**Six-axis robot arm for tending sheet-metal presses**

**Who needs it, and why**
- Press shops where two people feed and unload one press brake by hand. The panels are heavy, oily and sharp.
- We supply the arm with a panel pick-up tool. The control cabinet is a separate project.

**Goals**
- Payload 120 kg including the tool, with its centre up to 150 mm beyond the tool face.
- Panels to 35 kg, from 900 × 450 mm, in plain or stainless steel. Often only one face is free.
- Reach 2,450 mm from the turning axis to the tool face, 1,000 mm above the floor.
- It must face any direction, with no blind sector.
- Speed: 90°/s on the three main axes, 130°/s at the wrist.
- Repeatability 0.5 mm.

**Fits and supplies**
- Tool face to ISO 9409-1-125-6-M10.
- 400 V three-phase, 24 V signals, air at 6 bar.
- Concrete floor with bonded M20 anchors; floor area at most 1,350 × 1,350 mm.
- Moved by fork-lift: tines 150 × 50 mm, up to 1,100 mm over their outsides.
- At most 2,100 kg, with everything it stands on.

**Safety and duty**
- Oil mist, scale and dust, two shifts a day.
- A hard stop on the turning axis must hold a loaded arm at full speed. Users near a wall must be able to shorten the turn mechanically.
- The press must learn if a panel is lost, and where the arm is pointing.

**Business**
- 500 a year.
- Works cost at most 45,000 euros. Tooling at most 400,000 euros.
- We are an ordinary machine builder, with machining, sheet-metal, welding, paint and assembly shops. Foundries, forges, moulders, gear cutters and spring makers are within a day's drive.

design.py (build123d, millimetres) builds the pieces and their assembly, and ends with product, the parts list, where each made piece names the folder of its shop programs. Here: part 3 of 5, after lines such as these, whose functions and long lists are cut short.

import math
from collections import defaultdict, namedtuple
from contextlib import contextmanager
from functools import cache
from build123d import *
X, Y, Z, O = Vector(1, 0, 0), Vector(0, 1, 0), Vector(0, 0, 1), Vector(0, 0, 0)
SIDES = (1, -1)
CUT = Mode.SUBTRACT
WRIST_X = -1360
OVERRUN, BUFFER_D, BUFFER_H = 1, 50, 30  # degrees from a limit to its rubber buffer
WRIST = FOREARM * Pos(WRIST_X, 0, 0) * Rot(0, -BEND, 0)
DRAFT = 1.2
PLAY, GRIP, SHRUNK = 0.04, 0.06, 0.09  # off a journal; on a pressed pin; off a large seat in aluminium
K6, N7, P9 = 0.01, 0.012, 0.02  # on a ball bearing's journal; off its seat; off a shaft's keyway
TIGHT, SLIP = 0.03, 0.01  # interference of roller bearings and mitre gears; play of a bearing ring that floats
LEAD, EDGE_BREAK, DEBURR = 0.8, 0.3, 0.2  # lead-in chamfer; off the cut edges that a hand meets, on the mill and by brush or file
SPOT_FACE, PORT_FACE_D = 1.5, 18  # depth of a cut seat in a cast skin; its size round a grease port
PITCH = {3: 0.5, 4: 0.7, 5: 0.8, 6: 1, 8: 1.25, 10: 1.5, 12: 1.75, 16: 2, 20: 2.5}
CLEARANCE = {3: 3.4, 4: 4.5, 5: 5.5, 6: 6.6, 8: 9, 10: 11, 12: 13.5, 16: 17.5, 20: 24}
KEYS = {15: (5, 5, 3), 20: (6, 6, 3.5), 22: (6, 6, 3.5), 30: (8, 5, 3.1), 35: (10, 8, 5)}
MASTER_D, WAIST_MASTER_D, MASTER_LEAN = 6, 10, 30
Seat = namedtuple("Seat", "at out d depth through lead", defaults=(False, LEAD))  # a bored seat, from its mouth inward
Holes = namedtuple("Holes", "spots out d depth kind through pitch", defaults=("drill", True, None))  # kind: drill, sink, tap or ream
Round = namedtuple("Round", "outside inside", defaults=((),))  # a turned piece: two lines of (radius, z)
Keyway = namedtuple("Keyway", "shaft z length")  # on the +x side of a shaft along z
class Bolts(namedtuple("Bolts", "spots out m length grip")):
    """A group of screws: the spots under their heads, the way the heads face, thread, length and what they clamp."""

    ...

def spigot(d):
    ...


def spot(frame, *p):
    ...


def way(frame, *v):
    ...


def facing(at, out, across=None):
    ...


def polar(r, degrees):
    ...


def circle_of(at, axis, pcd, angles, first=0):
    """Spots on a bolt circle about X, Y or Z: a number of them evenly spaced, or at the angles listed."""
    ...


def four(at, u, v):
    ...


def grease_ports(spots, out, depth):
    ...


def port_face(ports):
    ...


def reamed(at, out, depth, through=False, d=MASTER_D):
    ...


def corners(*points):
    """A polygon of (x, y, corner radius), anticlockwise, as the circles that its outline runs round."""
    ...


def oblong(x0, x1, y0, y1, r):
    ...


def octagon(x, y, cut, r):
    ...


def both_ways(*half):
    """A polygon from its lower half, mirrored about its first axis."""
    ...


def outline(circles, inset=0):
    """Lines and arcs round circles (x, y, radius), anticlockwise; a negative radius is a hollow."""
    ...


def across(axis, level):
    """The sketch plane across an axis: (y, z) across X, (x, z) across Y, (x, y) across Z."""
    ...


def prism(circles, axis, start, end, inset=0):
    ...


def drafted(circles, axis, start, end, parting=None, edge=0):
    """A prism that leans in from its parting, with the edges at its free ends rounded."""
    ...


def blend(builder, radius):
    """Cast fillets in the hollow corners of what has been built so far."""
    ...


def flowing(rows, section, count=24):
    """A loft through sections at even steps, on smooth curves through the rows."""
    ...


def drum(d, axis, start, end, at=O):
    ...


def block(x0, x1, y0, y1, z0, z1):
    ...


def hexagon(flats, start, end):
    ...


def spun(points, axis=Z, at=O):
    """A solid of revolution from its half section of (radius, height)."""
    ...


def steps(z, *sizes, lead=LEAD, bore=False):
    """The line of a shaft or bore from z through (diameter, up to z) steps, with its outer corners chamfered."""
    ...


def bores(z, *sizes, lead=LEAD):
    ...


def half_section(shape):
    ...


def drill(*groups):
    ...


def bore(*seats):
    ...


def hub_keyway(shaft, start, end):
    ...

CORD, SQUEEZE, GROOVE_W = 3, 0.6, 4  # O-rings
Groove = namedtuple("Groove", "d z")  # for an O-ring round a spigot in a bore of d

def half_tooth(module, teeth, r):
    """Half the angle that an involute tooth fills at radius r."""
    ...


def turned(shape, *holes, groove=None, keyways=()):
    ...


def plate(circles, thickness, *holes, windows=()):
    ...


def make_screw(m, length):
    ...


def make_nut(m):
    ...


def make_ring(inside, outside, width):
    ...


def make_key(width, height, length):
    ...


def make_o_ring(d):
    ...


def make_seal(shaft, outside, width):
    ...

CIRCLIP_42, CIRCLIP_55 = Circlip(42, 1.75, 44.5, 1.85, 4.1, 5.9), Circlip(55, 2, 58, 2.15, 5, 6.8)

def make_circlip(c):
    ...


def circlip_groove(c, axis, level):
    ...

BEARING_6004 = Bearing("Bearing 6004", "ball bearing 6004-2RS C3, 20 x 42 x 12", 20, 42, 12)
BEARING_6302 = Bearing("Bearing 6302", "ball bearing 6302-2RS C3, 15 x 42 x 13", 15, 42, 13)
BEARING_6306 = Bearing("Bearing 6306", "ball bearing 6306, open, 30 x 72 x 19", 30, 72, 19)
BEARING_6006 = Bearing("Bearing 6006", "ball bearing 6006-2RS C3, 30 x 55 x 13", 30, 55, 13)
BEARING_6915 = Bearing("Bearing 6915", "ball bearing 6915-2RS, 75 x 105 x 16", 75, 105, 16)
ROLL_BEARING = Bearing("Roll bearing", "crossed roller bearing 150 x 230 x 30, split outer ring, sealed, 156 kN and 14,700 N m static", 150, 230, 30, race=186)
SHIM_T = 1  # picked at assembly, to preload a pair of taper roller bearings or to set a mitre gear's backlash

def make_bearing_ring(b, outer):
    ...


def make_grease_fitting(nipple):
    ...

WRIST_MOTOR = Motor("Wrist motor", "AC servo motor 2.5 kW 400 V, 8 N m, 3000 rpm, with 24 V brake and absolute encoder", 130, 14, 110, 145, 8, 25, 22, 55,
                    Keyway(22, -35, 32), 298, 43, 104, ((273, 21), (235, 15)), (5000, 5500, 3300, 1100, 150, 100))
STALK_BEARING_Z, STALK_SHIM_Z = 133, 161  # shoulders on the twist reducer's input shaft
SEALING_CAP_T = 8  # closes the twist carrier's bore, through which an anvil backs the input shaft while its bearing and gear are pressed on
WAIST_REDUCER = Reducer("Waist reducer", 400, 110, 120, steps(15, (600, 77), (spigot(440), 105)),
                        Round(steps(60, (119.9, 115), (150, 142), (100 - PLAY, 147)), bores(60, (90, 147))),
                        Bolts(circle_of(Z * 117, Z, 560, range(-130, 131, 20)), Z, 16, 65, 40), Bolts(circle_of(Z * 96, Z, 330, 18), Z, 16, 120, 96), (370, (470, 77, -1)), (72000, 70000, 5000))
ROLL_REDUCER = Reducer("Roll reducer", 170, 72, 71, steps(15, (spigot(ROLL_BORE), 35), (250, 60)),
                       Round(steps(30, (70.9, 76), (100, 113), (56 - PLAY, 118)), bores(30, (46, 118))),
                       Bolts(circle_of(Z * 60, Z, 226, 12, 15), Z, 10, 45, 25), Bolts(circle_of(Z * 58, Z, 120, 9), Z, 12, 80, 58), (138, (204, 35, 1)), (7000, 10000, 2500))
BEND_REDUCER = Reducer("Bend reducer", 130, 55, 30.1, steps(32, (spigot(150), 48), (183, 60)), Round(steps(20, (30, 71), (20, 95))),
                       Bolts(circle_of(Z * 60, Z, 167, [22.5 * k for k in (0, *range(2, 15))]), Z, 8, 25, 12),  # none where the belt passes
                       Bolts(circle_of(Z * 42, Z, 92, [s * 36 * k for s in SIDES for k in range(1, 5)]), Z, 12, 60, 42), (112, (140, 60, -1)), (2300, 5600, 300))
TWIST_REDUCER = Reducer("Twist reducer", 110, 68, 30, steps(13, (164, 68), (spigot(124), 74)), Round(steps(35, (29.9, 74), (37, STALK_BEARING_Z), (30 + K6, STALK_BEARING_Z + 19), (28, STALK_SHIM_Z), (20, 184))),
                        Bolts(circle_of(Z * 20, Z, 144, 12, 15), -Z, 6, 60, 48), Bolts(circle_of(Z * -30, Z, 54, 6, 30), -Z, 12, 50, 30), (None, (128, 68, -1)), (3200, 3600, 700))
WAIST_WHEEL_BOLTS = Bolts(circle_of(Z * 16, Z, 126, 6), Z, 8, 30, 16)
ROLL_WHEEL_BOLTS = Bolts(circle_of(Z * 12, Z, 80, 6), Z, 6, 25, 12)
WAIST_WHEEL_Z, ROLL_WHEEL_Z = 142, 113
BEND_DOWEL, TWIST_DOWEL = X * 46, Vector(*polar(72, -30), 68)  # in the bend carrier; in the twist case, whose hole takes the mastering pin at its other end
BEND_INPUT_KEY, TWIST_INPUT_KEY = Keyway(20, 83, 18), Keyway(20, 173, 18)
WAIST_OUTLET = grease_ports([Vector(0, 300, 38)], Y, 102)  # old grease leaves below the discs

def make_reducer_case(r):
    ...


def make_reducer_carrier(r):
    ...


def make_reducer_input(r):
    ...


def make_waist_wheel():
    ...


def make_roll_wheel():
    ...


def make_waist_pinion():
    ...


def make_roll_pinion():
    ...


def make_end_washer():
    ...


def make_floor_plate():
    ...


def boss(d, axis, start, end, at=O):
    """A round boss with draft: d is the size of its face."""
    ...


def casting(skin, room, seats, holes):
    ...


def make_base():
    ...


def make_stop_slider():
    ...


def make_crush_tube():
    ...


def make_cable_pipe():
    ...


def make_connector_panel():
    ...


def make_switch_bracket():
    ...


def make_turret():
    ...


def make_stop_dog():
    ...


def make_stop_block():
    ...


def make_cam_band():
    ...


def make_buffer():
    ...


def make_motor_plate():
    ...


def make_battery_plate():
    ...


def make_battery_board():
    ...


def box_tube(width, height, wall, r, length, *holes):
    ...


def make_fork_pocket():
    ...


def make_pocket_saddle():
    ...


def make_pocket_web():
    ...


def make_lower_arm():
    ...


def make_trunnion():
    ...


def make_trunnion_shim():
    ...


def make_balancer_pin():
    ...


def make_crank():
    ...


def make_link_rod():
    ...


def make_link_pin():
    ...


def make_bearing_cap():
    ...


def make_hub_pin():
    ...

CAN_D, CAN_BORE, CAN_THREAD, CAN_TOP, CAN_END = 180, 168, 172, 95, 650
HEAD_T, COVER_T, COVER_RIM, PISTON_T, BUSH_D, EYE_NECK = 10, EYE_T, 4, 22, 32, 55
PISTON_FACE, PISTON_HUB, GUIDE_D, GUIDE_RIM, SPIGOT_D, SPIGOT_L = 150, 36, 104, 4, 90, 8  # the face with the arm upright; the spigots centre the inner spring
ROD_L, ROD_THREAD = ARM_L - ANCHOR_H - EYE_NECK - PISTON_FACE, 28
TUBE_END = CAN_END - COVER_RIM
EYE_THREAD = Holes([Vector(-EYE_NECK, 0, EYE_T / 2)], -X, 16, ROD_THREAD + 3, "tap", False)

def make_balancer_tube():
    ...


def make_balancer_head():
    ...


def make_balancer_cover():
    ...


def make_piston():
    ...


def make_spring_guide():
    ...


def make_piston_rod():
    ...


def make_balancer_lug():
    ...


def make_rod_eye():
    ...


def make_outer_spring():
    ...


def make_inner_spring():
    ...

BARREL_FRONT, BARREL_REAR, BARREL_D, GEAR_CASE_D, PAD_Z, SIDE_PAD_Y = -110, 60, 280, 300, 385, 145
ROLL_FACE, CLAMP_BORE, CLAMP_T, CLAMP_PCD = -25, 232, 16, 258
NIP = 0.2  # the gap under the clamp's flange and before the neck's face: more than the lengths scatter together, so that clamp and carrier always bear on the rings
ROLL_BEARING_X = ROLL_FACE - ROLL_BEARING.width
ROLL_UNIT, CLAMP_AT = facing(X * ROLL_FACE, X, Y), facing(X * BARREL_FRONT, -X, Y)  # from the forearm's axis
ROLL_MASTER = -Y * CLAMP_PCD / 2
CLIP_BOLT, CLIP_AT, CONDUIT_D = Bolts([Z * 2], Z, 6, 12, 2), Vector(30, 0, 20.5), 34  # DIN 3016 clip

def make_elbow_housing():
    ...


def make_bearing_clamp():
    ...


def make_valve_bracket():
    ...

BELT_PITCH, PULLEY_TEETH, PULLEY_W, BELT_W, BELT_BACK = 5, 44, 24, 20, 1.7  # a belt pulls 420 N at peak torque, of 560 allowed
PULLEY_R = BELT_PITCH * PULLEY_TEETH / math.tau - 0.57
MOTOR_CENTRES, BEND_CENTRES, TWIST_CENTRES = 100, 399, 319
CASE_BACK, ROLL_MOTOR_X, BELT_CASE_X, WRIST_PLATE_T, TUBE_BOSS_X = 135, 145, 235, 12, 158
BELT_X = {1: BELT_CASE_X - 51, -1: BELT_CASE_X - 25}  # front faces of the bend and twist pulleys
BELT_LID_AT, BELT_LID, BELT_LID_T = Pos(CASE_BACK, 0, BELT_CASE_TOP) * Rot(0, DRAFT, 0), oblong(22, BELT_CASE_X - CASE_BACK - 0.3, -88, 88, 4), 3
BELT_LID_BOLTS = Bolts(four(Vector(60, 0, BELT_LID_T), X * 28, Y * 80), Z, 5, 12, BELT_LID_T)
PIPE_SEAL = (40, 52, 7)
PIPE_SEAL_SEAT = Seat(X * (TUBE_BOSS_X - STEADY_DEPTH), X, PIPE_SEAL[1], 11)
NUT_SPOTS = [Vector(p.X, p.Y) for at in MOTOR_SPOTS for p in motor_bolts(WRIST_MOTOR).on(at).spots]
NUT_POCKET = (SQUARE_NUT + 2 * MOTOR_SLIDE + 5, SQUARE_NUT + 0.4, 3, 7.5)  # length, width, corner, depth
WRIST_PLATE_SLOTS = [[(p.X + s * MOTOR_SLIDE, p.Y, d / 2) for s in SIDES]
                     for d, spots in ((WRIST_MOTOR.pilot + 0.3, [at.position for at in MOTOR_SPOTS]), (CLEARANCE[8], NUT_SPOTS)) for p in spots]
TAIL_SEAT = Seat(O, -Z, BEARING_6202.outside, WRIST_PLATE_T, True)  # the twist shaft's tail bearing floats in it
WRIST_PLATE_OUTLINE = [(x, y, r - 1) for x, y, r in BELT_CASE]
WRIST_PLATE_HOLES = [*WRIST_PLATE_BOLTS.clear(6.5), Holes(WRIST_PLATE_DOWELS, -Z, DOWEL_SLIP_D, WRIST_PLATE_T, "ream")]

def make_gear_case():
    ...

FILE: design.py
def make_wrist_motor_plate():
    with BuildPart() as mount:
        extrude(Face(outline(WRIST_PLATE_OUTLINE), [outline(slot) for slot in WRIST_PLATE_SLOTS]), WRIST_PLATE_T, dir=Z)
        chamfer([edge for face in mount.faces().filter_by(Axis.Z) for edge in face.outer_wire().edges()], EDGE_BREAK)
        with BuildSketch(), Locations(*NUT_SPOTS):
            RectangleRounded(*NUT_POCKET[:3])
        extrude(amount=NUT_POCKET[3], mode=CUT)
        bore(TAIL_SEAT)
        drill(*WRIST_PLATE_HOLES)
    return mount.part


def make_belt_lid():
    return plate(BELT_LID, BELT_LID_T, *BELT_LID_BOLTS.clear())


def pulley_thread(shaft):
    """The set screw stands opposite the key: in the hub of a motor's pulley, else between two teeth."""
    on_motor = shaft == WRIST_MOTOR.shaft
    r = 21 if on_motor else PULLEY_R
    return Holes([Vector(-r, 0, PULLEY_W + 10 if on_motor else PULLEY_W / 2)], -X, 5, r - shaft / 2, "tap")


@cache
def make_pulley(shaft, flanged):
    with BuildPart() as pulley:
        with BuildSketch():
            Circle(PULLEY_R)
            with PolarLocations(PULLEY_R - 0.6, PULLEY_TEETH):
                Circle(1.55, mode=CUT)
        extrude(amount=PULLEY_W)
        if shaft == WRIST_MOTOR.shaft:
            add(drum(42, Z, PULLEY_W, PULLEY_W + 20))
        if flanged:
            add([drum(2 * PULLEY_R + 6, Z, z, z + 1.5) for z in (0, PULLEY_W - 1.5)])
        add(drum(shaft + PLAY / 2, Z, 0, 2 * PULLEY_W), mode=CUT)
        hub_keyway(shaft, 0, 2 * PULLEY_W)
        drill(pulley_thread(shaft))
    return pulley.part


@cache
def make_belt(centres):
    wheels = [(0, 0, PULLEY_R), (centres, 0, PULLEY_R)] + [(centres / 2, IDLER_OFFSET, -IDLER_D / 2 - BELT_BACK)] * (centres > MOTOR_CENTRES)
    return plate([(x, y, r + BELT_BACK) for x, y, r in wheels], BELT_W, windows=[wheels])  # back and cords without the teeth


# the long belts' tensioners: a roller on a slotted plate
IDLER_D, IDLER_OFFSET, IDLER_T, IDLER_TRAVEL, IDLER_Z = 30, 31.5, 6, 7, 16
IDLER_PLATE = oblong(-33, 33, -16, 16, 5)
IDLER_BOLTS = Bolts([Vector(s * 23, 0, IDLER_T) for s in SIDES], Z, 6, 16, IDLER_T)
IDLER_SLOTS = [[(p.X, s * IDLER_TRAVEL, CLEARANCE[6] / 2) for s in SIDES] for p in IDLER_BOLTS.spots]
IDLER_THREAD = Holes([Z * IDLER_T], Z, 6, IDLER_T, "tap")


@cache
def make_idler_plate():
    return plate(IDLER_PLATE, IDLER_T, IDLER_THREAD, windows=IDLER_SLOTS)


@cache
def make_idler_stud():
    top = IDLER_Z + PULLEY_W
    with BuildPart() as stud:
        revolve(half_section(Round(steps(0, (6, IDLER_T), (16, IDLER_Z - 0.1), (10, top + 0.1), lead=0))), Axis.Z)
        add(hexagon(13, top + 0.1, top + 3))
    return stud.part


# ---------------------------------------------------------------- forearm and fork: along -x from the elbow, the bend axis along y
FOREARM_WALL, JOINT_X, JOINT_T, COLLAR_X, NECK_END = 11, -800, 20, BARREL_FRONT - CLAMP_T - 3, ROLL_FACE + 4
FOREARM_ROWS = [(-785, 205, 96), (-735, 205, 96), (-660, 205, 44), (-330, 205, 44), (-150, 218, 76)]  # place, across flats, corner radius
ROOT_Y, ROOT_Z, ROOT_R, SLOPE = 112, 107, 30, math.tan(math.radians(DRAFT))  # the fork is parted at z = 0, and its sides lean in from there
ROOT = corners(*[(s * (ROOT_Y - abs(z) * SLOPE), s * z, r) for s in SIDES for z, r in ((-ROOT_Z, ROOT_R), (0, 0), (ROOT_Z, ROOT_R))])
ROOT_END, PRONG_Y, RIM_Y, FLOOR_Y, COVER_H = -1100, 84, 140, 107, 18
BEND_APEX, TWIST_APEX = WRIST_X + BEND_CENTRES, WRIST_X + TWIST_CENTRES
NECK_D, PIPE_HEAD_L = 200, 20
NECK_FACE, NECK_TOLERANCE = ROLL_FACE - NIP, 0.06  # either way, from the roll bearing's shoulder
NECK = [(NECK_D / 2, ROLL_BEARING_X - 12), (86.5, ROLL_BEARING_X - 3), (86.5, ROLL_BEARING_X),
        *steps(ROLL_BEARING_X - LEAD, (ROLL_BEARING.d - PLAY / 2, NECK_FACE), (ROLL_REDUCER.hollow - PLAY / 2, NECK_END))[1:]]
JOINT_RING, JOINT_RING_L, WASHER_T = 217, 6, 2  # the flange's back is turned flat outside this ring, for the screws' hardened washers
JOINT_BOLTS = Bolts([p for y, z in ((97, 75), (78, 93)) for p in four(X * (JOINT_X + JOINT_T + WASHER_T), Y * y, Z * z)], X, 10, 45, JOINT_T + WASHER_T)
FOREARM_SEATS = [Seat(X * NECK_END, X, BEARING_6006.outside - N7, PIPE_HEAD_L + BEARING_6006.width), Seat(X * JOINT_X, -X, 150, JOINT_T, True)]
PIPE_START, PIPE_END = NECK_END - PIPE_HEAD_L, PIPE_SEAL_SEAT.at.X - 2
CENTRE_PIPE = Round(steps(PIPE_START, (BEARING_6006.outside + GRIP, NECK_END), (PIPE_SEAL[0], PIPE_END), lead=1.5),
                    [(23, PIPE_START), *bores(PIPE_START + 6, (33, PIPE_END), lead=0)])
CENTRE_PIPE_GROOVE = Groove(BEARING_6006.outside, PIPE_START + 7)
NECK_HOLE, NECK_THROAT, JOINT_DOWEL = 44, 34, Vector(JOINT_X, 0, 90)
FOREARM_CLIP = facing((-588, -58, 102.5), Z, polar(1, -150))
FORK_CLIPS = [facing((-945, 0, 107), Z, -X), facing((-963, -22, -107), -Z, polar(1, 150))]
FOREARM_HOLES = [*JOINT_BOLTS.clear(), ROLL_REDUCER.carrier_bolts.on(Pos(X * -NIP) * ROLL_UNIT).tapped(), CLIP_BOLT.on(FOREARM_CLIP).tapped(FOREARM_WALL), Holes([JOINT_DOWEL], -X, 10.02, 14, "ream", False),
                 reamed(ROLL_MASTER + X * COLLAR_X, X, 36, True),
                 *[Holes([Vector(x, s * 102.5, z) for x in (-345, -640) for z in (-25, 25)], Y * s, 6, 6, "tap", False) for s in SIDES]]  # the last are for the user's equipment
PRONGS = {1: [(WRIST_X, 0, 115), (-1200, 288, 400), (BEND_APEX, 0, 72), (-1200, -288, 400)], -1: [(WRIST_X, 0, 80), (-940, -46, 34), (-939, 0, 34), (-940, 46, 34)]}
BELT_WAYS = {1: [(WRIST_X, 0, 96), (BEND_APEX, 0, 55)], -1: [(WRIST_X, 0, 58), (TWIST_APEX, 0, 58)]}
COVER_SPOTS = {1: [(-1463, 0), (-1400, 95), (-1290, 100), (-1120, 86), (-975, 65)], -1: [(-1428, 0), (-1360, 68), (-1200, 68), (-1040, 68), (-930, 45)]}
COVER_BOLTS = {s: Bolts([Vector(x, s * (RIM_Y + 9), k * z) for x, z in COVER_SPOTS[s] for k in (SIDES if z else (1,))], Y * s, 5, 20, 9) for s in SIDES}
SPARE_BOLTS = Bolts([Vector(-1130, -RIM_Y - COVER_H, s * 25) for s in SIDES], -Y, 6, 8, 0)  # they close two threads for the user's clips
BEND_UNIT = facing(Y * 52, Y, X)  # from the wrist centre
INPUT_COVER = Round(steps(56, (spigot(BEND_REDUCER.carrier_d), 60), (183, 67), (62, 70)), bores(56, (116, 61), (40, 63), (47, 70), lead=0.5))  # keeps the bend reducer's grease from its belt
INPUT_COVER_BOLTS = BEND_REDUCER.case_bolts.on(Pos(Z * 7))._replace(length=35, grip=21)
INPUT_COVER_GREASE = grease_ports(circle_of(Z * 67, Z, 96, 2, 90), Z, 6)
INPUT_COVER_HOLES = [*INPUT_COVER_BOLTS._replace(grip=7).clear(), INPUT_COVER_GREASE]
CARTRIDGE_D, CARTRIDGE_NOSE, CARTRIDGE_SEAT, CARTRIDGE_END, PULLEY_Y = 77, 46, 104, 112, 123  # from the gears' apex
CARTRIDGES = {"bend cross shaft": facing(X * BEND_APEX, Y, X), "twist cross shaft": facing(X * TWIST_APEX, -Y, X), "twist axle": facing(X * WRIST_X, -Y, X)}
# Both inner rings are tight against the shaft's collar, on which the seal runs. The outer rings slide in: a circlip locates that at the pulley, the other floats
SEAT_6004, CROSS_SEAL, CROSS_SEAL_Z, CARTRIDGE_TAIL = BEARING_6004.outside + SLIP, (25, 40, 7), CARTRIDGE_NOSE + 22, CARTRIDGE_END + 6
FIXED_6004 = CARTRIDGE_END - BEARING_6004.width
SLEEVE_FLANGE_D, SLEEVE_PCD = 104, 90  # a shim under the flange of each cartridge, the quill and the nose sleeve sets its gear's contact and backlash
CARTRIDGE = Round(steps(CARTRIDGE_NOSE, (BEARING_6915.d - SLIP, 82), (CARTRIDGE_D - PLAY, CARTRIDGE_SEAT + SHIM_T), (SLEEVE_FLANGE_D, CARTRIDGE_END), (56, CARTRIDGE_TAIL)),
                  bores(CARTRIDGE_NOSE, (SEAT_6004, CARTRIDGE_NOSE + BEARING_6004.width + 2), (CROSS_SEAL[1], CROSS_SEAL_Z), (36, FIXED_6004), (SEAT_6004, CARTRIDGE_TAIL), lead=0.5))
SLEEVE_SHIM = oblong(-51.5, 51.5, -51.5, 51.5, 51)
SLEEVE_SHIM_HOLES = [Holes([Z * SHIM_T], Z, CARTRIDGE_D + 0.5, SHIM_T), Holes(circle_of(Z * SHIM_T, Z, SLEEVE_PCD, 4), Z, CLEARANCE[6], SHIM_T)]
CARTRIDGE_BOLTS = Bolts(circle_of(Z * CARTRIDGE_END, Z, SLEEVE_PCD, 4), Z, 6, 20, 8)
CARTRIDGE_GROOVE, SLEEVE_GROOVE = Groove(CARTRIDGE_D, CARTRIDGE_SEAT - 8), Groove(CARTRIDGE_D, -8)
IDLERS = {s: facing((WRIST_X + centres / 2, s * FLOOR_Y, 0), Y * s, X) * Pos(Y * IDLER_OFFSET) for s, centres in zip(SIDES, (BEND_CENTRES, TWIST_CENTRES))}
MITRE_MODULE, MITRE_TEETH, MITRE_FACE, MITRE_CONE, MITRE_CURVE = 3, 22, 24, 40, 57  # the last two: mean cone distance, and the radius of the zerol teeth
MITRE_STEP_D, MITRE_STEP_L = 42, 4  # the hub of the bend tube's gear steps down inside the quill's circlip
CROSS_SHAFT = Round(steps(MITRE_FACE, (20 + K6, CARTRIDGE_NOSE + BEARING_6004.width), (CROSS_SEAL[0], FIXED_6004), (20 + K6, CARTRIDGE_END), (20 - SLIP, PULLEY_Y + PULLEY_W), lead=1))
PULLEY_SPACER = Round(steps(CARTRIDGE_END, (26, PULLEY_Y), lead=0), bores(CARTRIDGE_END, (20.5, PULLEY_Y), lead=0))
CROSS_KEYS = [Keyway(20, 35, 18), Keyway(20, PULLEY_Y + PULLEY_W / 2, 18)]
NOSE_AT, NOSE_FLANGE, NOSE_LID_T = facing(X * (ROOT_END + 2), -X, Y), 8, 17  # the twist shaft's fixed bearing
NOSE_SLEEVE = Round(steps(-18, (CARTRIDGE_D - PLAY, SHIM_T), (SLEEVE_FLANGE_D, NOSE_FLANGE)),
                    bores(-18, (36, NOSE_FLANGE - BEARING_6302.width), (BEARING_6302.outside - N7, NOSE_FLANGE), lead=0.5))
NOSE_LID = Round(steps(0, (SLEEVE_FLANGE_D, NOSE_LID_T)))
NOSE_BOLTS = Bolts(circle_of(Z * (NOSE_FLANGE + NOSE_LID_T), Z, SLEEVE_PCD, 4, 45), Z, 6, 35, NOSE_FLANGE + NOSE_LID_T)
NOSE_SLEEVE_HOLES = Holes([p - Z * NOSE_LID_T for p in NOSE_BOLTS.spots], Z, CLEARANCE[6], NOSE_FLANGE)
NOSE_LID_HOLES = [Holes(NOSE_BOLTS.tapped().spots, -Z, CLEARANCE[6], NOSE_LID_T), Holes([O], -Z, 34, 14, "sink", False)]
TUBE_L, SHAFT_START = BELT_X[1] + PULLEY_W - BEND_APEX, NOSE_AT.position.X - NOSE_FLANGE - TWIST_APEX  # the long shafts, from their gears' apexes
SHAFT_L = BELT_CASE_X + WRIST_PLATE_T - TWIST_APEX
TUBE_D, TUBE_BORE, SHAFT_D, TUBE_LEAD = 30, 18, 15, 1.5
# Each needle cup drops through a drilled relief, past key and gear, into a short reamed seat with a shoulder; the shaft whirls first at 4,200 rpm
NEEDLE_D, NEEDLE_L, NEEDLE_RELIEF = 21, 20, 21.25
NEEDLE_SEATS = [(Z * MITRE_FACE, -Z, 90, NEEDLE_L + 6), (Z * TUBE_L, Z, 200, NEEDLE_L + 2)]  # the tube's end, the way out, the shoulder's depth, the seat's length
NEEDLE_HOLES = [h for at, out, depth, seat in NEEDLE_SEATS for h in (reamed(at, out, depth, d=NEEDLE_D), Holes([at], out, NEEDLE_RELIEF, depth - seat, through=False))]
TUBE_KEYS = [Keyway(TUBE_D, 35, 18), Keyway(TUBE_D, TUBE_L - PULLEY_W / 2, 18)]
SHAFT_KEYS = [Keyway(SHAFT_D, -35, 18), Keyway(SHAFT_D, BELT_X[-1] + PULLEY_W / 2 - TWIST_APEX, 18)]

BEND_TUBE = Round(steps(MITRE_FACE, (TUBE_D + K6, CARTRIDGE_NOSE + 14), (TUBE_D - SLIP, TUBE_L), lead=TUBE_LEAD), bores(MITRE_FACE, (TUBE_BORE, TUBE_L), lead=0))
TWIST_SHAFT = Round(steps(SHAFT_START + 1, (SHAFT_D + K6, 1 - MITRE_FACE), (SHAFT_D - SLIP, SHAFT_L - WRIST_PLATE_T), (SHAFT_D + K6, SHAFT_L), lead=1))
SHAFT_BOLT = Bolts([Z * (SHAFT_START - 4)], -Z, 8, 16, 5)
GEAR_SPACER = Round(steps(SHAFT_START + BEARING_6302.width, (22, -CARTRIDGE_NOSE), lead=0), bores(SHAFT_START + BEARING_6302.width, (SHAFT_D + 0.5, -CARTRIDGE_NOSE), lead=0))
QUILL_AT = facing(X * JOINT_X, X, Y)
QUILL_BEARING_Z, QUILL_LIP = BEND_APEX + CARTRIDGE_NOSE - JOINT_X, 7  # the bend tube's fixed bearing lies between a shoulder and a circlip
QUILL_NOSE, QUILL_GROOVE_Z = QUILL_BEARING_Z - QUILL_LIP, QUILL_BEARING_Z - CIRCLIP_55.slot
QUILL = Round(steps(QUILL_NOSE, (72, -35), (CARTRIDGE_D - PLAY, SHIM_T), (spigot(150), 14)), bores(QUILL_NOSE, (BEARING_6006.outside - N7, QUILL_BEARING_Z + BEARING_6006.width), (42, 7), (47, 14), lead=0.5))
QUILL_BOLTS = Bolts(circle_of(Z * 14, Z, SLEEVE_PCD, 4, 45), Z, 6, 25, 14)
FORK_SEATS = {
    "root": [Seat(X * JOINT_X, X, CARTRIDGE_D, 35, True)], "nose": [Seat(X * ROOT_END, -X, 106, 2, lead=0), Seat(NOSE_AT.position, -X, CARTRIDGE_D, 18, True)],
    **{s: [seat for at in CARTRIDGES.values() if way(at, Z).Y * s > 0
           for seat in (Seat(spot(at, Z * FLOOR_Y), Y * s, 106, 3, lead=0), Seat(spot(at, Z * CARTRIDGE_SEAT), Y * s, CARTRIDGE_D, CARTRIDGE_SEAT - PRONG_Y + 1, True))] for s in SIDES}}
BEND_SEAT_Y, (BEND_MASTER,) = 100, circle_of(O, Y, 130, [135])  # the mastering hole lies under the twist cover
FORK_SEATS[1] += [Seat(Vector(WRIST_X, FLOOR_Y), Y, 185, FLOOR_Y - BEND_SEAT_Y, lead=0), Seat(Vector(WRIST_X, BEND_SEAT_Y), Y, 150, BEND_SEAT_Y - PRONG_Y, True)]
FORK_GREASE = grease_ports([Vector(-890, s * 40, ROOT_Z - SPOT_FACE) for s in SIDES], Z, 17 - SPOT_FACE)
FORK_HOLES = [NOSE_BOLTS.on(NOSE_AT).tapped(), *[IDLER_BOLTS.on(IDLERS[s]).tapped() for s in SIDES],
              JOINT_BOLTS.tapped(), QUILL_BOLTS.on(QUILL_AT).tapped(), BEND_REDUCER.case_bolts.on(Pos(X * WRIST_X) * BEND_UNIT).tapped(BEND_SEAT_Y - PRONG_Y), FORK_GREASE,
              *[CARTRIDGE_BOLTS.on(at).tapped() for at in CARTRIDGES.values()], *[COVER_BOLTS[s].tapped() for s in SIDES],
              *[CLIP_BOLT.on(at).tapped() for at in FORK_CLIPS], Holes([JOINT_DOWEL], X, 10, 12, "ream", False), reamed(BEND_MASTER + Vector(WRIST_X, -RIM_Y), -Y, RIM_Y - PRONG_Y, True),
              *[Holes([Vector(WRIST_X, 126) + out * 114.2], out, 8, 11, "tap", False) for out in circle_of(O, Y, 2, (160, 215))]]  # the last are for the user's equipment


def forearm_section(x, flats, r, wall=0):
    return across(X, x) * outline(oblong(-flats / 2, flats / 2, -flats / 2, flats / 2, r), wall)


@cache
def forearm_skin():
    with BuildPart() as skin:
        add(flowing(FOREARM_ROWS, forearm_section, 30))
        add(prism(ROOT, X, JOINT_X, JOINT_X + JOINT_T))
        add(spun([(0, 0), (JOINT_RING / 2, 0), (JOINT_RING / 2, JOINT_RING_L), (100, 20), (0, 20)], X, X * (JOINT_X + JOINT_T)) & prism(ROOT, X, JOINT_X, COLLAR_X))
        add(spun([(0, -185), (98, -185), (122, -166), (134, -158), (138, -148), (138, COLLAR_X - 3), (135, COLLAR_X), (NECK_D / 2, COLLAR_X), *NECK, (0, NECK_END)], X))
    return skin.part


@cache
def forearm_room():
    with BuildPart() as room:
        add(flowing([(JOINT_X + JOINT_T, *FOREARM_ROWS[0][1:]), *FOREARM_ROWS[1:-1], (-185, 212, 70)], lambda *row: forearm_section(*row, FOREARM_WALL), 30))
        add(spun([(0, -200), (92, -200), (80, -150), (80, -92), (40, -74), (NECK_THROAT / 2, -62), (NECK_THROAT / 2, -58), (NECK_HOLE / 2, -56),
                  (NECK_HOLE / 2, NECK_END + 30), (0, NECK_END + 30)], X))  # a funnel leads the bend tube into its bearing
    return room.part


def make_forearm():
    return casting(forearm_skin(), forearm_room(), FOREARM_SEATS, FOREARM_HOLES)


def make_centre_pipe():
    return turned(CENTRE_PIPE, groove=CENTRE_PIPE_GROOVE)


@cache
def fork_skin():
    gap = [(s * (PRONG_Y + abs(z) * SLOPE), s * z) for s in SIDES for z in (-120, 0, 120)]
    with BuildPart() as skin:
        add([drafted(PRONGS[s], Y, s * (PRONG_Y - 1), s * RIM_Y) for s in SIDES])
        extrude(across(X, JOINT_X) * Face(Wire.make_polygon(gap)), 700, dir=-X, mode=CUT)
        add(drafted(oblong(ROOT_END, JOINT_X + 50, -ROOT_Y, ROOT_Y, ROOT_R + 4), Z, -ROOT_Z, ROOT_Z, 0, ROOT_R) - block(JOINT_X, 0, -150, 150, -150, 150))
    return skin.part


def fork_chamber():
    return drafted(oblong(TWIST_APEX - 40, JOINT_X - 34, -PRONG_Y, PRONG_Y, 7), Z, -90, 90, 0, 4) & prism(oblong(-PRONG_Y - 1, PRONG_Y + 1, -91, 91, 30), X, ROOT_END, JOINT_X)


def belt_way(s):
    return drafted(BELT_WAYS[s], Y, s * (RIM_Y + 5), s * FLOOR_Y)


def make_wrist_fork():
    return casting(fork_skin(), [fork_chamber(), *map(belt_way, SIDES)], sum(FORK_SEATS.values(), []), [port_face(FORK_GREASE), *FORK_HOLES])


def cover_outline(s):
    return [(x, z, r - 1.2) for x, z, r in PRONGS[s]]


def cover_skin(s):
    return drafted(cover_outline(s), Y, s * RIM_Y, s * (RIM_Y + COVER_H), edge=6)


def cover_room(s):
    return drafted(BELT_WAYS[s], Y, s * (RIM_Y - 5), s * (RIM_Y + 12), edge=4)


def make_bend_cover():
    return casting(cover_skin(1), cover_room(1), [], COVER_BOLTS[1].clear(9))


def make_twist_cover():
    return casting(cover_skin(-1), cover_room(-1), [], [*COVER_BOLTS[-1].clear(9), SPARE_BOLTS.tapped(6)])


@cache
def make_cartridge():
    with BuildPart() as sleeve:
        add(turned(CARTRIDGE, *CARTRIDGE_BOLTS.clear(), groove=CARTRIDGE_GROOVE))
        add(circlip_groove(CIRCLIP_42, Z, CARTRIDGE_END), mode=CUT)
    return sleeve.part


@cache
def make_sleeve_shim():
    return plate(SLEEVE_SHIM, SHIM_T, *SLEEVE_SHIM_HOLES)


@cache
def make_pulley_spacer():
    return turned(PULLEY_SPACER)


def make_input_cover():
    return turned(INPUT_COVER, *INPUT_COVER_HOLES)


def make_quill():
    with BuildPart() as quill:
        add(turned(QUILL, *QUILL_BOLTS.clear(), groove=SLEEVE_GROOVE))
        add(circlip_groove(CIRCLIP_55, Z, QUILL_GROOVE_Z), mode=CUT)
    return quill.part


def make_nose_sleeve():
    return turned(NOSE_SLEEVE, NOSE_SLEEVE_HOLES, groove=SLEEVE_GROOVE)


def make_nose_lid():
    return turned(NOSE_LID, *NOSE_LID_HOLES)


def make_gear_spacer():
    return turned(GEAR_SPACER)


@cache
def make_cross_shaft():
    return turned(CROSS_SHAFT, keyways=CROSS_KEYS)


def make_bend_tube():
    with BuildPart() as tube:
        add(turned(BEND_TUBE, *NEEDLE_HOLES, keyways=TUBE_KEYS))
        add([spun([(0, 0), (NEEDLE_D / 2 - 0.1, 0), (0, -0.3 * NEEDLE_D)], out, at - out * depth) for at, out, depth, _ in NEEDLE_SEATS], mode=CUT)  # the drill's point
    return tube.part


def make_twist_shaft():
    return turned(TWIST_SHAFT, SHAFT_BOLT.tapped(), keyways=SHAFT_KEYS)


@cache
def make_mitre_gear(shaft, hand):
    """The apex of its pitch cone is the origin. Zerol teeth thrust away from it, whichever way they drive."""
    curved = lambda p: p.rotate(Axis.Z, hand * math.degrees((p.length - MITRE_CONE) ** 2 / (math.sqrt(2) * MITRE_CURVE * p.length)))
    r, spur = MITRE_MODULE * MITRE_TEETH / 2, MITRE_TEETH * math.sqrt(2)
    flank = [(r * math.tan(math.pi / 4 + math.atan(2 * h / spur)), math.degrees(half_tooth(MITRE_MODULE, spur, MITRE_MODULE * (spur / 2 + h))) * math.sqrt(2) - 0.08)
             for h in (-1.2, -0.5, 0, 0.5, 1)]
    rim = [Vector(*polar(radius, 360 * k / MITRE_TEETH + s * half), r) for k in range(MITRE_TEETH) for s in (-1, 1) for radius, half in flank[::-s]]
    with BuildPart() as gear:
        loft([Face(Wire.make_polygon([curved(p * (z / r)) for p in rim])) for z in (MITRE_FACE, (MITRE_FACE + r + 4) / 2, r + 4)])
        add(spun([(0, 0), (2 * r, 0), (0, 2 * r)]), mode=Mode.INTERSECT)  # back cone
        hub = shaft + 16
        add([drum(hub, Z, r, CARTRIDGE_NOSE - MITRE_STEP_L), drum(min(hub, MITRE_STEP_D), Z, r, CARTRIDGE_NOSE - 1), drum(shaft + 6.5, Z, r, CARTRIDGE_NOSE)])
        add(drum(shaft - TIGHT, Z, 0, CARTRIDGE_NOSE), mode=CUT)
        hub_keyway(shaft, 0, CARTRIDGE_NOSE)
    return gear.part


# ---------------------------------------------------------------- wrist housing: from the wrist centre, the flange toward -x
HOUSING_Y, HOUSING_NOSE, HOUSING_BACK, CAP_END, NOSE_D, HOUSING_BOSS_D = 80, -140, 80, 195, 160, 143
HOUSING = octagon(76, 75, 26, 10)
HOUSING_BODY = corners(*[(s * y, s * z, r) for s in SIDES for y, z, r in ((75, -49, 10), (76, 0, 0), (75, 49, 10), (50, 75, 10), (-50, 75, 10))])  # parted at z = 0
HOUSING_SIDE = corners((-85, 0, 0), (-83, -80, 0), (100, -80, 0), (100, 80, 0), (-83, 80, 0))
HOUSING_ROOM = oblong(-56, HOUSING_BACK + 50, -50, 33, 16)  # from above; it runs on as its core's print
TWIST_UNIT = facing(X * (HOUSING_NOSE - 68), X, -Y)
WRIST_CAP_T = 12
WRIST_CAP_BOLTS = Bolts(four(X * (HOUSING_BACK + WRIST_CAP_T - SPOT_FACE), Y * 36, Z * 67), X, 6, 25, WRIST_CAP_T - SPOT_FACE)
STALK_SEAT = Seat(X * -78, -X, BEARING_6306.outside, 22, True)  # a bearing floats here behind the last mitre gear, which passes through it
HOUSING_RIB, HOUSING_VEE = both_ways((-44, -11, 4), (-20, -22, 10), (72, -24, 6)), [[(8, s * 56, 14), (-62, s * 26, 14)] for s in SIDES]
HOUSING_SEATS = {"nose": [Seat(X * HOUSING_NOSE, -X, 124, 8), STALK_SEAT], 1: [Seat(Y * HOUSING_Y, Y, BEND_REDUCER.carrier_d, 28)],
                 -1: [Seat(-Y * HOUSING_Y, -Y, BEARING_6915.outside - N7, BEARING_6915.width), Seat(Y * (BEARING_6915.width - HOUSING_Y), -Y, 95, 11)]}
HOUSING_GREASE = [grease_ports([Vector(x, 0, skin - SPOT_FACE)], Z, wall - SPOT_FACE) for x, skin, wall in ((-123, NOSE_D / 2, 33), (30, 79, 23))]
HOUSING_HOLES = [BEND_REDUCER.carrier_bolts.on(BEND_UNIT).tapped(23), TWIST_REDUCER.case_bolts.on(TWIST_UNIT).tapped(), WRIST_CAP_BOLTS.tapped(), *HOUSING_GREASE,
                 reamed(spot(BEND_UNIT, BEND_DOWEL), Y, 12, d=10), reamed(spot(TWIST_UNIT, TWIST_DOWEL), -X, 12), reamed(BEND_MASTER - Y * HOUSING_Y, -Y, 12)]
TOOL_FLANGE = Round(steps(-60, (154, -48), (160, 0), lead=1), bores(-60, (TWIST_REDUCER.carrier_d, -52), (20, -8), (80, 0)))  # ISO 9409-1-125-6-M10
TOOL_PLATE_T = 15
TOOL_BOLTS = Bolts(circle_of(Z * TOOL_PLATE_T, Z, 125, 6), Z, 10, 30, TOOL_PLATE_T)
TOOL_DOWEL = Vector(0, 62.5)
TWIST_CARRIER = facing(Z * -52, -Z, X)  # from the tool face
TWIST_MASTER = Vector(-TWIST_DOWEL.X, TWIST_DOWEL.Y)
TOOL_FLANGE_HOLES = [*TWIST_REDUCER.carrier_bolts.on(TWIST_CARRIER).clear(14), TOOL_BOLTS.tapped(), Holes([TOOL_DOWEL], Z, 10, 12, "ream", False), reamed(TWIST_MASTER, Z, 60, True)]


@cache
def housing_skin():
    with BuildPart() as skin:
        add(prism(HOUSING_BODY, X, -90, HOUSING_BACK) & prism(HOUSING_SIDE, Y, -90, 90))
        add(spun([(0, HOUSING_NOSE), (NOSE_D / 2, HOUSING_NOSE), (NOSE_D / 2, -112), (70, -95), (70, -80), (0, -80)], X))
        add([boss(HOUSING_BOSS_D, Y * s, 30, HOUSING_Y) for s in SIDES])
        blend(skin, 4)
        add([drafted(rib, Z, -79, 79, 0, edge=2) for rib in (HOUSING_RIB, *HOUSING_VEE)])
    return skin.part


@cache
def housing_room():
    with BuildPart() as room:
        add(drafted(HOUSING_ROOM, Z, -56, 56, 0, edge=14))
        add(spun([(0, -57), (36, -56), (39, -50), (39, -20), (30, -12), (0, -12)], X))  # round the last mitre gear
        add([spun([(0, HOUSING_NOSE), (48, HOUSING_NOSE), (48, STALK_SEAT.at.X - 2), (38, STALK_SEAT.at.X), (0, STALK_SEAT.at.X)], X), drum(86, Y, -HOUSING_Y, -40)])
    return room.part


def make_wrist_housing():
    return casting(housing_skin(), housing_room(), sum(HOUSING_SEATS.values(), []), [*map(port_face, HOUSING_GREASE), *HOUSING_HOLES])


def dome(wall, x0, x1):
    return Solid.make_loft([across(X, x) * outline(octagon(y, z, cut, 12), wall) for x, y, z, cut in ((x0, 74, 61, 24), (x1, 66, 52, 30))], True)


def wrist_cap_room():
    return dome(7, HOUSING_BACK - 5, CAP_END - 8)


def wrist_cap_skin():
    with BuildPart() as skin:
        add(dome(0, HOUSING_BACK + 5, CAP_END))
        fillet(skin.faces().sort_by(Axis.X)[-1].edges(), 10)
        add(drafted(HOUSING, X, HOUSING_BACK, HOUSING_BACK + WRIST_CAP_T))
    return skin.part


def make_wrist_cap():
    return casting(wrist_cap_skin(), wrist_cap_room(), [], WRIST_CAP_BOLTS.clear(SPOT_FACE))


def make_tool_flange():
    return turned(TOOL_FLANGE, *TOOL_FLANGE_HOLES)


# ---------------------------------------------------------------- suction tool for panels to 35 kg: from the tool face along z, y is up
BOOM, BAR, RAIL = (50, 50, 5, 6, 985), (40, 40, 3, 4, 860), (30, 30, None, 0, 440)  # width, height, wall, corner, length
BAR_Z, RAIL_X, RAIL_START, CUP_Z, MANIFOLD_Z, MANIFOLD_H = 960, (310, 103), 560, (590, 860), 200, 35  # outer and inner rails
BAR_Y, RAIL_Y = -(BOOM[1] + BAR[1]) / 2, -(BOOM[1] + RAIL[1]) / 2 - BAR[1]
TOOL_PLATE = Round(steps(-6, (spigot(80), 0), (160, TOOL_PLATE_T)))
TOOL_PLATE_HOLES = [*TOOL_BOLTS.clear(), Holes([TOOL_DOWEL + Z * TOOL_PLATE_T], Z, 10, TOOL_PLATE_T, "ream"), Holes([TWIST_MASTER + Z * TOOL_PLATE_T], Z, MASTER_D + 2, TOOL_PLATE_T)]
BOOM_AT, BAR_AT = Pos(Z * TOOL_PLATE_T), facing((-BAR[4] / 2, BAR_Y, BAR_Z), X, -Z)
RAILS_AT = {s * x: Pos(s * x, RAIL_Y, RAIL_START) for s in SIDES for x in RAIL_X}
MANIFOLD_AT = facing((0, BOOM[1] / 2, MANIFOLD_Z), Y, Z)
MANIFOLD_BOLTS = Bolts(four(Z * MANIFOLD_H, X * 18, Y * 17), Z, 3, 40, MANIFOLD_H)
# the boom is clamped between two steel cheeks, so that no aluminium weld takes its moment
BOOM_CHEEK, BOOM_CHEEK_T = both_ways((0, -40, 0), (140, -24, 60), (250, -24, 10)), 8
BOOM_BOLTS = Bolts([Vector(BOOM[0] / 2 + BOOM_CHEEK_T, 0, z) for z in (45, 230)], X, 10, 80, BOOM[0] + 2 * BOOM_CHEEK_T)
BOOM_CHEEK_HOLES = Holes([Vector(p.Z, 0, BOOM_CHEEK_T) for p in BOOM_BOLTS.spots], Z, CLEARANCE[10], BOOM_CHEEK_T)
BOOM_HOLES = [MANIFOLD_BOLTS.on(BOOM_AT.inverse() * MANIFOLD_AT).tapped(BOOM[2]), Holes([p - X * BOOM_CHEEK_T for p in BOOM_BOLTS.spots], X, CLEARANCE[10], BOOM[0])]
CUP_SPOTS = [Vector(0, RAIL[1] / 2, z - RAIL_START) for z in CUP_Z]
SENSOR_SPOT = (CUP_SPOTS[0] + CUP_SPOTS[1]) / 2  # a sprung sensor on each outer rail feels the panel, which the vacuum switch can't behind the flow valves
RAIL_HOLES = [Holes([*CUP_SPOTS, SENSOR_SPOT], Y, 12.5, RAIL[1])]  # the sensor's hole stays free in the inner rails, so that all four are alike
STEM_TOP, MANIFOLD_PORTS, BOOM_TIES = 26, (84, 64, 44, 24, -84, -64, -44, -24), (340, 480, 620)


def make_tool_plate():
    return turned(TOOL_PLATE, *TOOL_PLATE_HOLES)


@cache
def make_boom_cheek():
    return plate(BOOM_CHEEK, BOOM_CHEEK_T, BOOM_CHEEK_HOLES)


def make_boom():
    return box_tube(*BOOM, *BOOM_HOLES)


def make_cross_bar():
    with BuildPart() as bar:
        add(box_tube(*BAR))
        chamfer(bar.edges().filter_by(Plane.XY), DEBURR)
    return bar.part


@cache
def make_cup_rail():
    return box_tube(*RAIL, *RAIL_HOLES)


@cache
def make_cup_stem():
    return turned(Round(steps(-73, (18, -70), (12, -62), (22, -RAIL[1]), (12, STEM_TOP)), bores(-73, (6, STEM_TOP))))


@cache
def make_suction_cup():
    return turned(Round([(62.5, -100), (61.5, -97), (38, -89), (48, -80), (30, -71), (30, -62)], [(59.5, -100), (30, -89), (41, -80), (24, -72), (12, -70), (6, -70), (6, -62)]))


@cache
def make_sheet_sensor():
    return turned(Round(steps(-100, (18, -80), (8, -56), (22, -RAIL[1]), (12, STEM_TOP))))  # in one with its sprung holder


def make_manifold():
    with BuildPart() as manifold:
        add(prism(oblong(-28, 28, -96, 96, 4), Z, 0, MANIFOLD_H))
        add([drum(14, X, 28, 40, Vector(0, y, 20)) for y in MANIFOLD_PORTS] + [drum(22, Z, MANIFOLD_H, 55)])
        add([drum(8, Z, 20, 55), drum(10, Y, -89, 89, Z * 20), *[drum(6, X, 0, 40, Vector(0, y, 20)) for y in MANIFOLD_PORTS]], mode=CUT)
        drill(*MANIFOLD_BOLTS.clear())
    return manifold.part


# ================================================================ list of pieces
PIECES, SHAPES = {}, {}
YELLOW, BLACK, DARK_GREY = "#e6d21e paint", "#1c1c1e paint", "#2c2f2c paint"
DUCTILE, GREY_IRON, A356, S235, C45, CRMO, GEAR_STEEL = "ductile iron", "cast iron", "aluminium A356", "mild steel S235", "steel C45", "alloy steel 42CrMo4", "case-hardening steel 16MnCr5"
ALUMINIUM, ACETAL = "aluminium 6061-T6", "acetal (POM)"  # the A356 castings are heat-treated to T6 too


def thread(d, pitch, start, end, male=False):
    return {"male": male, "d": d, "pitch": pitch, "from": start, "to": end}


def threads_of(holes):
    return [thread(holes.d, holes.pitch or PITCH[holes.d], p, p - holes.out * holes.depth) for p in holes.spots]


def bought(name, sold_as, maker, *sizes, **more):
    PIECES[name], SHAPES[name] = {"bought": sold_as, **more}, (maker, sizes)
    return name


for material, finish, makers in (
        (S235, BLACK, (make_floor_plate, make_cam_band, make_fork_pocket, make_pocket_saddle, make_pocket_web, make_valve_bracket, make_wrist_motor_plate, make_tool_plate, make_boom_cheek)),
        (S235, DARK_GREY, (make_connector_panel, make_switch_bracket)),
        ("steel DC01", "blackened steel", (make_trunnion_shim, make_sleeve_shim)),
        (ACETAL, "white plastic", (make_spring_guide,)),
        (S235, "zinc steel", (make_idler_plate, make_crush_tube)),
        (C45, YELLOW, (make_stop_dog,)),
        (ALUMINIUM, YELLOW, (make_bearing_clamp,)),
        (S235, YELLOW, (make_stop_block, make_battery_plate, make_belt_lid, make_balancer_tube, make_balancer_head, make_balancer_lug, make_balancer_cover, make_rod_eye)),
        (GREY_IRON, DARK_GREY, (make_base,)),
        (GREY_IRON, "steel", (make_piston,)),
        (DUCTILE, YELLOW, (make_turret, make_motor_plate, make_lower_arm, make_crank, make_link_rod)),
        (DUCTILE, BLACK, (make_wrist_housing,)),
        (A356, YELLOW, (make_elbow_housing, make_gear_case, make_forearm, make_wrist_fork, make_bend_cover, make_twist_cover)),
        (A356, BLACK, (make_wrist_cap,)),
        (GEAR_STEEL, "steel", (make_waist_wheel, make_waist_pinion, make_roll_wheel, make_roll_pinion)),
        (C45, "blackened steel", (make_cable_pipe, make_bearing_cap, make_input_cover, make_cartridge, make_quill, make_nose_sleeve, make_nose_lid, make_gear_spacer, make_pulley_spacer, make_centre_pipe)),
        (C45, "zinc steel", (make_end_washer, make_stop_slider)),
        (C45, "chrome", (make_piston_rod,)),
        (CRMO, "blackened steel", (make_trunnion, make_balancer_pin, make_link_pin)),
        (CRMO, "steel", (make_hub_pin, make_cross_shaft, make_bend_tube)),
        (C45, "ground steel", (make_twist_shaft,)),
        (CRMO, "nickel", (make_tool_flange,)),
        ("spring steel", "blackened steel", (make_outer_spring, make_inner_spring)),
        (ALUMINIUM, "aluminium", (make_boom, make_cross_bar, make_cup_rail)),
        ("FR4", "green plastic", (make_battery_board,))):
    for maker in makers:
        folder = maker.__name__.removeprefix("make_")
        name = folder.replace("_", " ").capitalize()
        PIECES[name], SHAPES[name] = {"folder": folder, "material": material, "finish": finish}, (maker, ())
CAN_PITCH = 2
PIECES["Balancer tube"]["threads"] = [thread(CAN_THREAD, CAN_PITCH, Z * TUBE_END, Z * (TUBE_END - 21))]
PIECES["Balancer cover"]["threads"] = [thread(CAN_THREAD, CAN_PITCH, Z * (CAN_END - COVER_T), Z * (TUBE_END - 4), True)]
PIECES["Piston"]["threads"] = [thread(16, 2, Z * -GUIDE_RIM, Z * -PISTON_HUB)]
PIECES["Piston rod"]["threads"] = [thread(16, 2, Z * -PISTON_HUB, Z * (-GUIDE_RIM - 4), True), thread(16, 2, Z * (ROD_L + ROD_THREAD), Z * (ROD_L + 4), True)]
PIECES["Rod eye"]["threads"] = threads_of(EYE_THREAD)

# ================================================================ assembly, in the fitter's order
PLACES, BODIES, ORDER = defaultdict(list), defaultdict(list), [[]]
JOINS, JOINTS, LOOPS, COUPLES, FOLLOWERS, SPRINGS, MOTORS, WHEELS = [], [], [], [], [], [], {}, {}


def put(name, body, at):
    PLACES[name].append(at)
    BODIES[body].append(f"{name}-{len(PLACES[name])}")
    return BODIES[body][-1]


def step(names, *moves, **how):
    """moves: the way back out from the fitted place."""
    ways = {"path": list(moves)} if len(moves) > 1 else {"from": moves[0].normalized(), "travel": round(moves[0].length)} if moves else {}
    ORDER[-1].append({"put": names, **ways, **how})
    return names


def fit(name, body, at, *moves, onto=None, by="press", **how):
    """Puts one copy; a number among the moves is a way along its own z."""
    copy, = step([put(name, body, at)], *[m if isinstance(m, Vector) else way(at, Z * m) for m in moves], **how)
    if onto:
        JOINS.append([copy, onto, by])
    return copy


@contextmanager
def aside(group, *moves):
    ORDER.append([])
    yield
    built = ORDER.pop()
    ORDER[-1].append({"group": group, "steps": built})
    step(["@" + group], *moves)

def screw(bolts, frame, body, *then, sunk=0):
    """All screws but the battery lid's and the earth bolt are set with thread locker."""
    size = f"M{bolts.m}x{bolts.length}"
    name = bought("Screw " + size, "ISO4762 " + size, make_screw, bolts.m, bolts.length, finish="blackened steel")
    out = way(frame, bolts.out)
    return step([put(name, body, frame * facing(p, bolts.out)) for p in bolts.spots], out * (bolts.length + (sunk + 2 if then else 25)), *then)


def nuts(m, spots, out, frame, body):
    name = bought(f"Nut M{m}", f"ISO4032 M{m}", make_nut, m)
    return step([put(name, body, frame * facing(p, out)) for p in spots], way(frame, out * 50))


def hinge(name, on, moves, at, axis=Z, **more):
    JOINTS.append({"name": name, "type": "hinge", "on": on, "moves": moves, "at": at.position, "axis": way(at, axis), **more})


def couple(follows, drive, between, **how):
    COUPLES.append({"follows": follows, "drive": drive, "between": between, **how})


def fit_key(k, at, body, shaft, *then, lift=12):
    width, height, depth = KEYS[k.shaft]
    name = bought(f"Key {width}x{height}x{k.length}", f"parallel key DIN 6885 A {width} x {height} x {k.length}", make_key, width, height, k.length, material=C45, finish="steel")
    fit(name, body, at * facing((k.shaft / 2 - depth, 0, k.z), X, Z), lift, *then, onto=shaft)


def fit_seal(size, at, body, housing, move):
    name = bought("Lip seal {}x{}".format(*size), "rotary shaft seal {} x {} x {}, type A, nbr".format(*size), make_seal, *size, material="rubber NBR", finish="black rubber")
    fit(name, body, at, move, onto=housing)


def o_ring(d):
    return bought(f"O ring {d:.0f}", f"ORING {d:g}x{CORD}", make_o_ring, d, material="rubber NBR")


def fit_o_ring(d, at, body, side):
    fit(o_ring(d), body, at * Pos(0, 0, -side * (CORD - SQUEEZE) / 2), side * 130)


def fit_spigot_ring(groove, at, body):
    fit(o_ring(groove.d - 5), body, at * Pos(Z * groove.z), -130)


def fit_shim(inside, outside, at, body, move):
    name = bought(f"Shim {inside}x{outside}", f"shim ring DIN 988, {inside} x {outside} x {SHIM_T}", make_ring, inside + 0.2, outside - 0.2, SHIM_T, material="steel", finish="steel")
    fit(name, body, at, move)


def bearing_rings(b, at, outer_body, inner_body):
    return [put(bought(f"{b.name} {ring} ring", b.bought, make_bearing_ring, b, ring == "outer", material="bearing steel 100Cr6", finish="ground steel"), body, at)
            for ring, body in (("outer", outer_body), ("inner", inner_body))]


def fit_bearing(b, at, outer_body, housing, inner_body, shaft, move):
    """housing or shaft is None where that ring floats."""
    outer, inner = step(bearing_rings(b, at, outer_body, inner_body), way(at, Z * move))
    JOINS.extend([ring, seat, "press"] for ring, seat in ((outer, housing), (inner, shaft)) if seat)


def fit_steady(seat, frame, body, housing, move):
    """A bearing in which the bend tube floats."""
    fit_bearing(BEARING_6006, frame * facing(seat.at - X * seat.depth, X), body, housing, "bend tube", None, move)


def fit_circlip(c, at, body, move):
    name = bought(f"Circlip {c.d}", f"bore circlip DIN 472 {c.d} x {c.t}, groove {c.groove} x {c.slot}", make_circlip, c, material="spring steel", finish="blackened steel", flexible=True)
    fit(name, body, at, move)


def fit_dowel(d, length, at, body, onto, deep=11, hard=False):
    sold_as = f"hardened dowel pin {d} m6 x {length}, steel, ISO 8734" if hard else f"ISO2338 {d}x{length}"
    fit(bought(f"Dowel {d}x{length}", sold_as, make_ring, 0, d + K6, length, material="steel", finish="steel"), body, at * Pos(Z * -deep), 40, onto=onto)


def fit_buffer(at, body, *moves):
    name = bought("Stop buffer", f"rubber buffer {BUFFER_D} x {BUFFER_H}, stud M10 x 12", make_buffer, material="rubber NR", finish="black rubber", threads=[thread(10, 1.5, O, Z * -12, True)])
    fit(name, body, at, *moves)


def next_copy(name):
    return f"{name}-{len(PLACES.get(name, ())) + 1}"


def fit_grease(ports, frame, body):
    """A nipple in the first port of a chamber, plugs in the others."""
    for k, (p, out) in enumerate((p, h.out) for h in ports for p in h.spots):
        nipple = k == 0
        name = bought("Grease nipple" if nipple else "Vent plug", "cone-head greasing nipple, M10x1, 13 across flats" if nipple else "hexagon screw plug M10x1", make_grease_fitting, nipple,
                      material="steel", finish="zinc steel", threads=[thread(10, 1, O, Z * -6, True)])
        fit(name, body, frame * facing(p, out), 30)


def fit_reducer(r, ratio, torque, joint, case, carrier, gear, *moves):
    """case, carrier and gear: the body and place of each part."""
    sold_as = f"{'hollow ' * (r in (WAIST_REDUCER, ROLL_REDUCER))}cycloidal reducer with{'out' * (r is ROLL_REDUCER)} main bearings, {ratio} to 1, {torque} N m"
    tapped = {WAIST_REDUCER.name: {"case": [r.case_bolts.tapped(), WAIST_OUTLET], "input": [WAIST_WHEEL_BOLTS.on(Pos(Z * WAIST_WHEEL_Z)).tapped()]},
              ROLL_REDUCER.name: {"input": [ROLL_WHEEL_BOLTS.on(Pos(Z * ROLL_WHEEL_Z)).tapped()]}, TWIST_REDUCER.name: {"carrier": [r.carrier_bolts.tapped()]}}.get(r.name, {})
    with aside(r.name.lower(), *moves):
        parts = step([put(bought(f"{r.name} {part}", sold_as, maker, r, material="steel", finish="blackened steel" if part == "case" else "steel", grams=grams,
                                 threads=[t for holes in tapped.get(part, ()) for t in threads_of(holes)]), *where)
                      for part, maker, grams, where in zip(("case", "carrier", "input"), (make_reducer_case, make_reducer_carrier, make_reducer_input), r.grams, (case, carrier, gear))])
        if r.rings[0]:
            fit_o_ring(r.rings[0], carrier[1], carrier[0], -1)
        if r.rings[1]:
            fit_o_ring(r.rings[1][0], case[1] * Pos(0, 0, r.rings[1][1]), case[0], -r.rings[1][2])
        if r is TWIST_REDUCER:
            fit_bearing(BEARING_6306, gear[1] * Pos(Z * STALK_BEARING_Z), case[0], None, gear[0], parts[2], 80)
            fit_shim(20, 28, gear[1] * Pos(Z * STALK_SHIM_Z), gear[0], 50)
            fit_key(TWIST_INPUT_KEY, gear[1], gear[0], parts[2])
            fit_mitre(20, WRIST * facing(O, -X, -Y), gear[0], parts[2])
            cap = bought("Sealing cap", f"bore sealing cap {r.hollow} x {SEALING_CAP_T}, nbr on a steel cup", make_ring, 0, r.hollow + 0.2, SEALING_CAP_T, material="rubber NBR", finish="black rubber")
            fit(cap, carrier[0], carrier[1] * Pos(Z * LEAD), -40, onto=parts[1])
    couple(gear[0], joint, [parts[2], parts[1]], ratio=ratio, unit=True)
    return parts
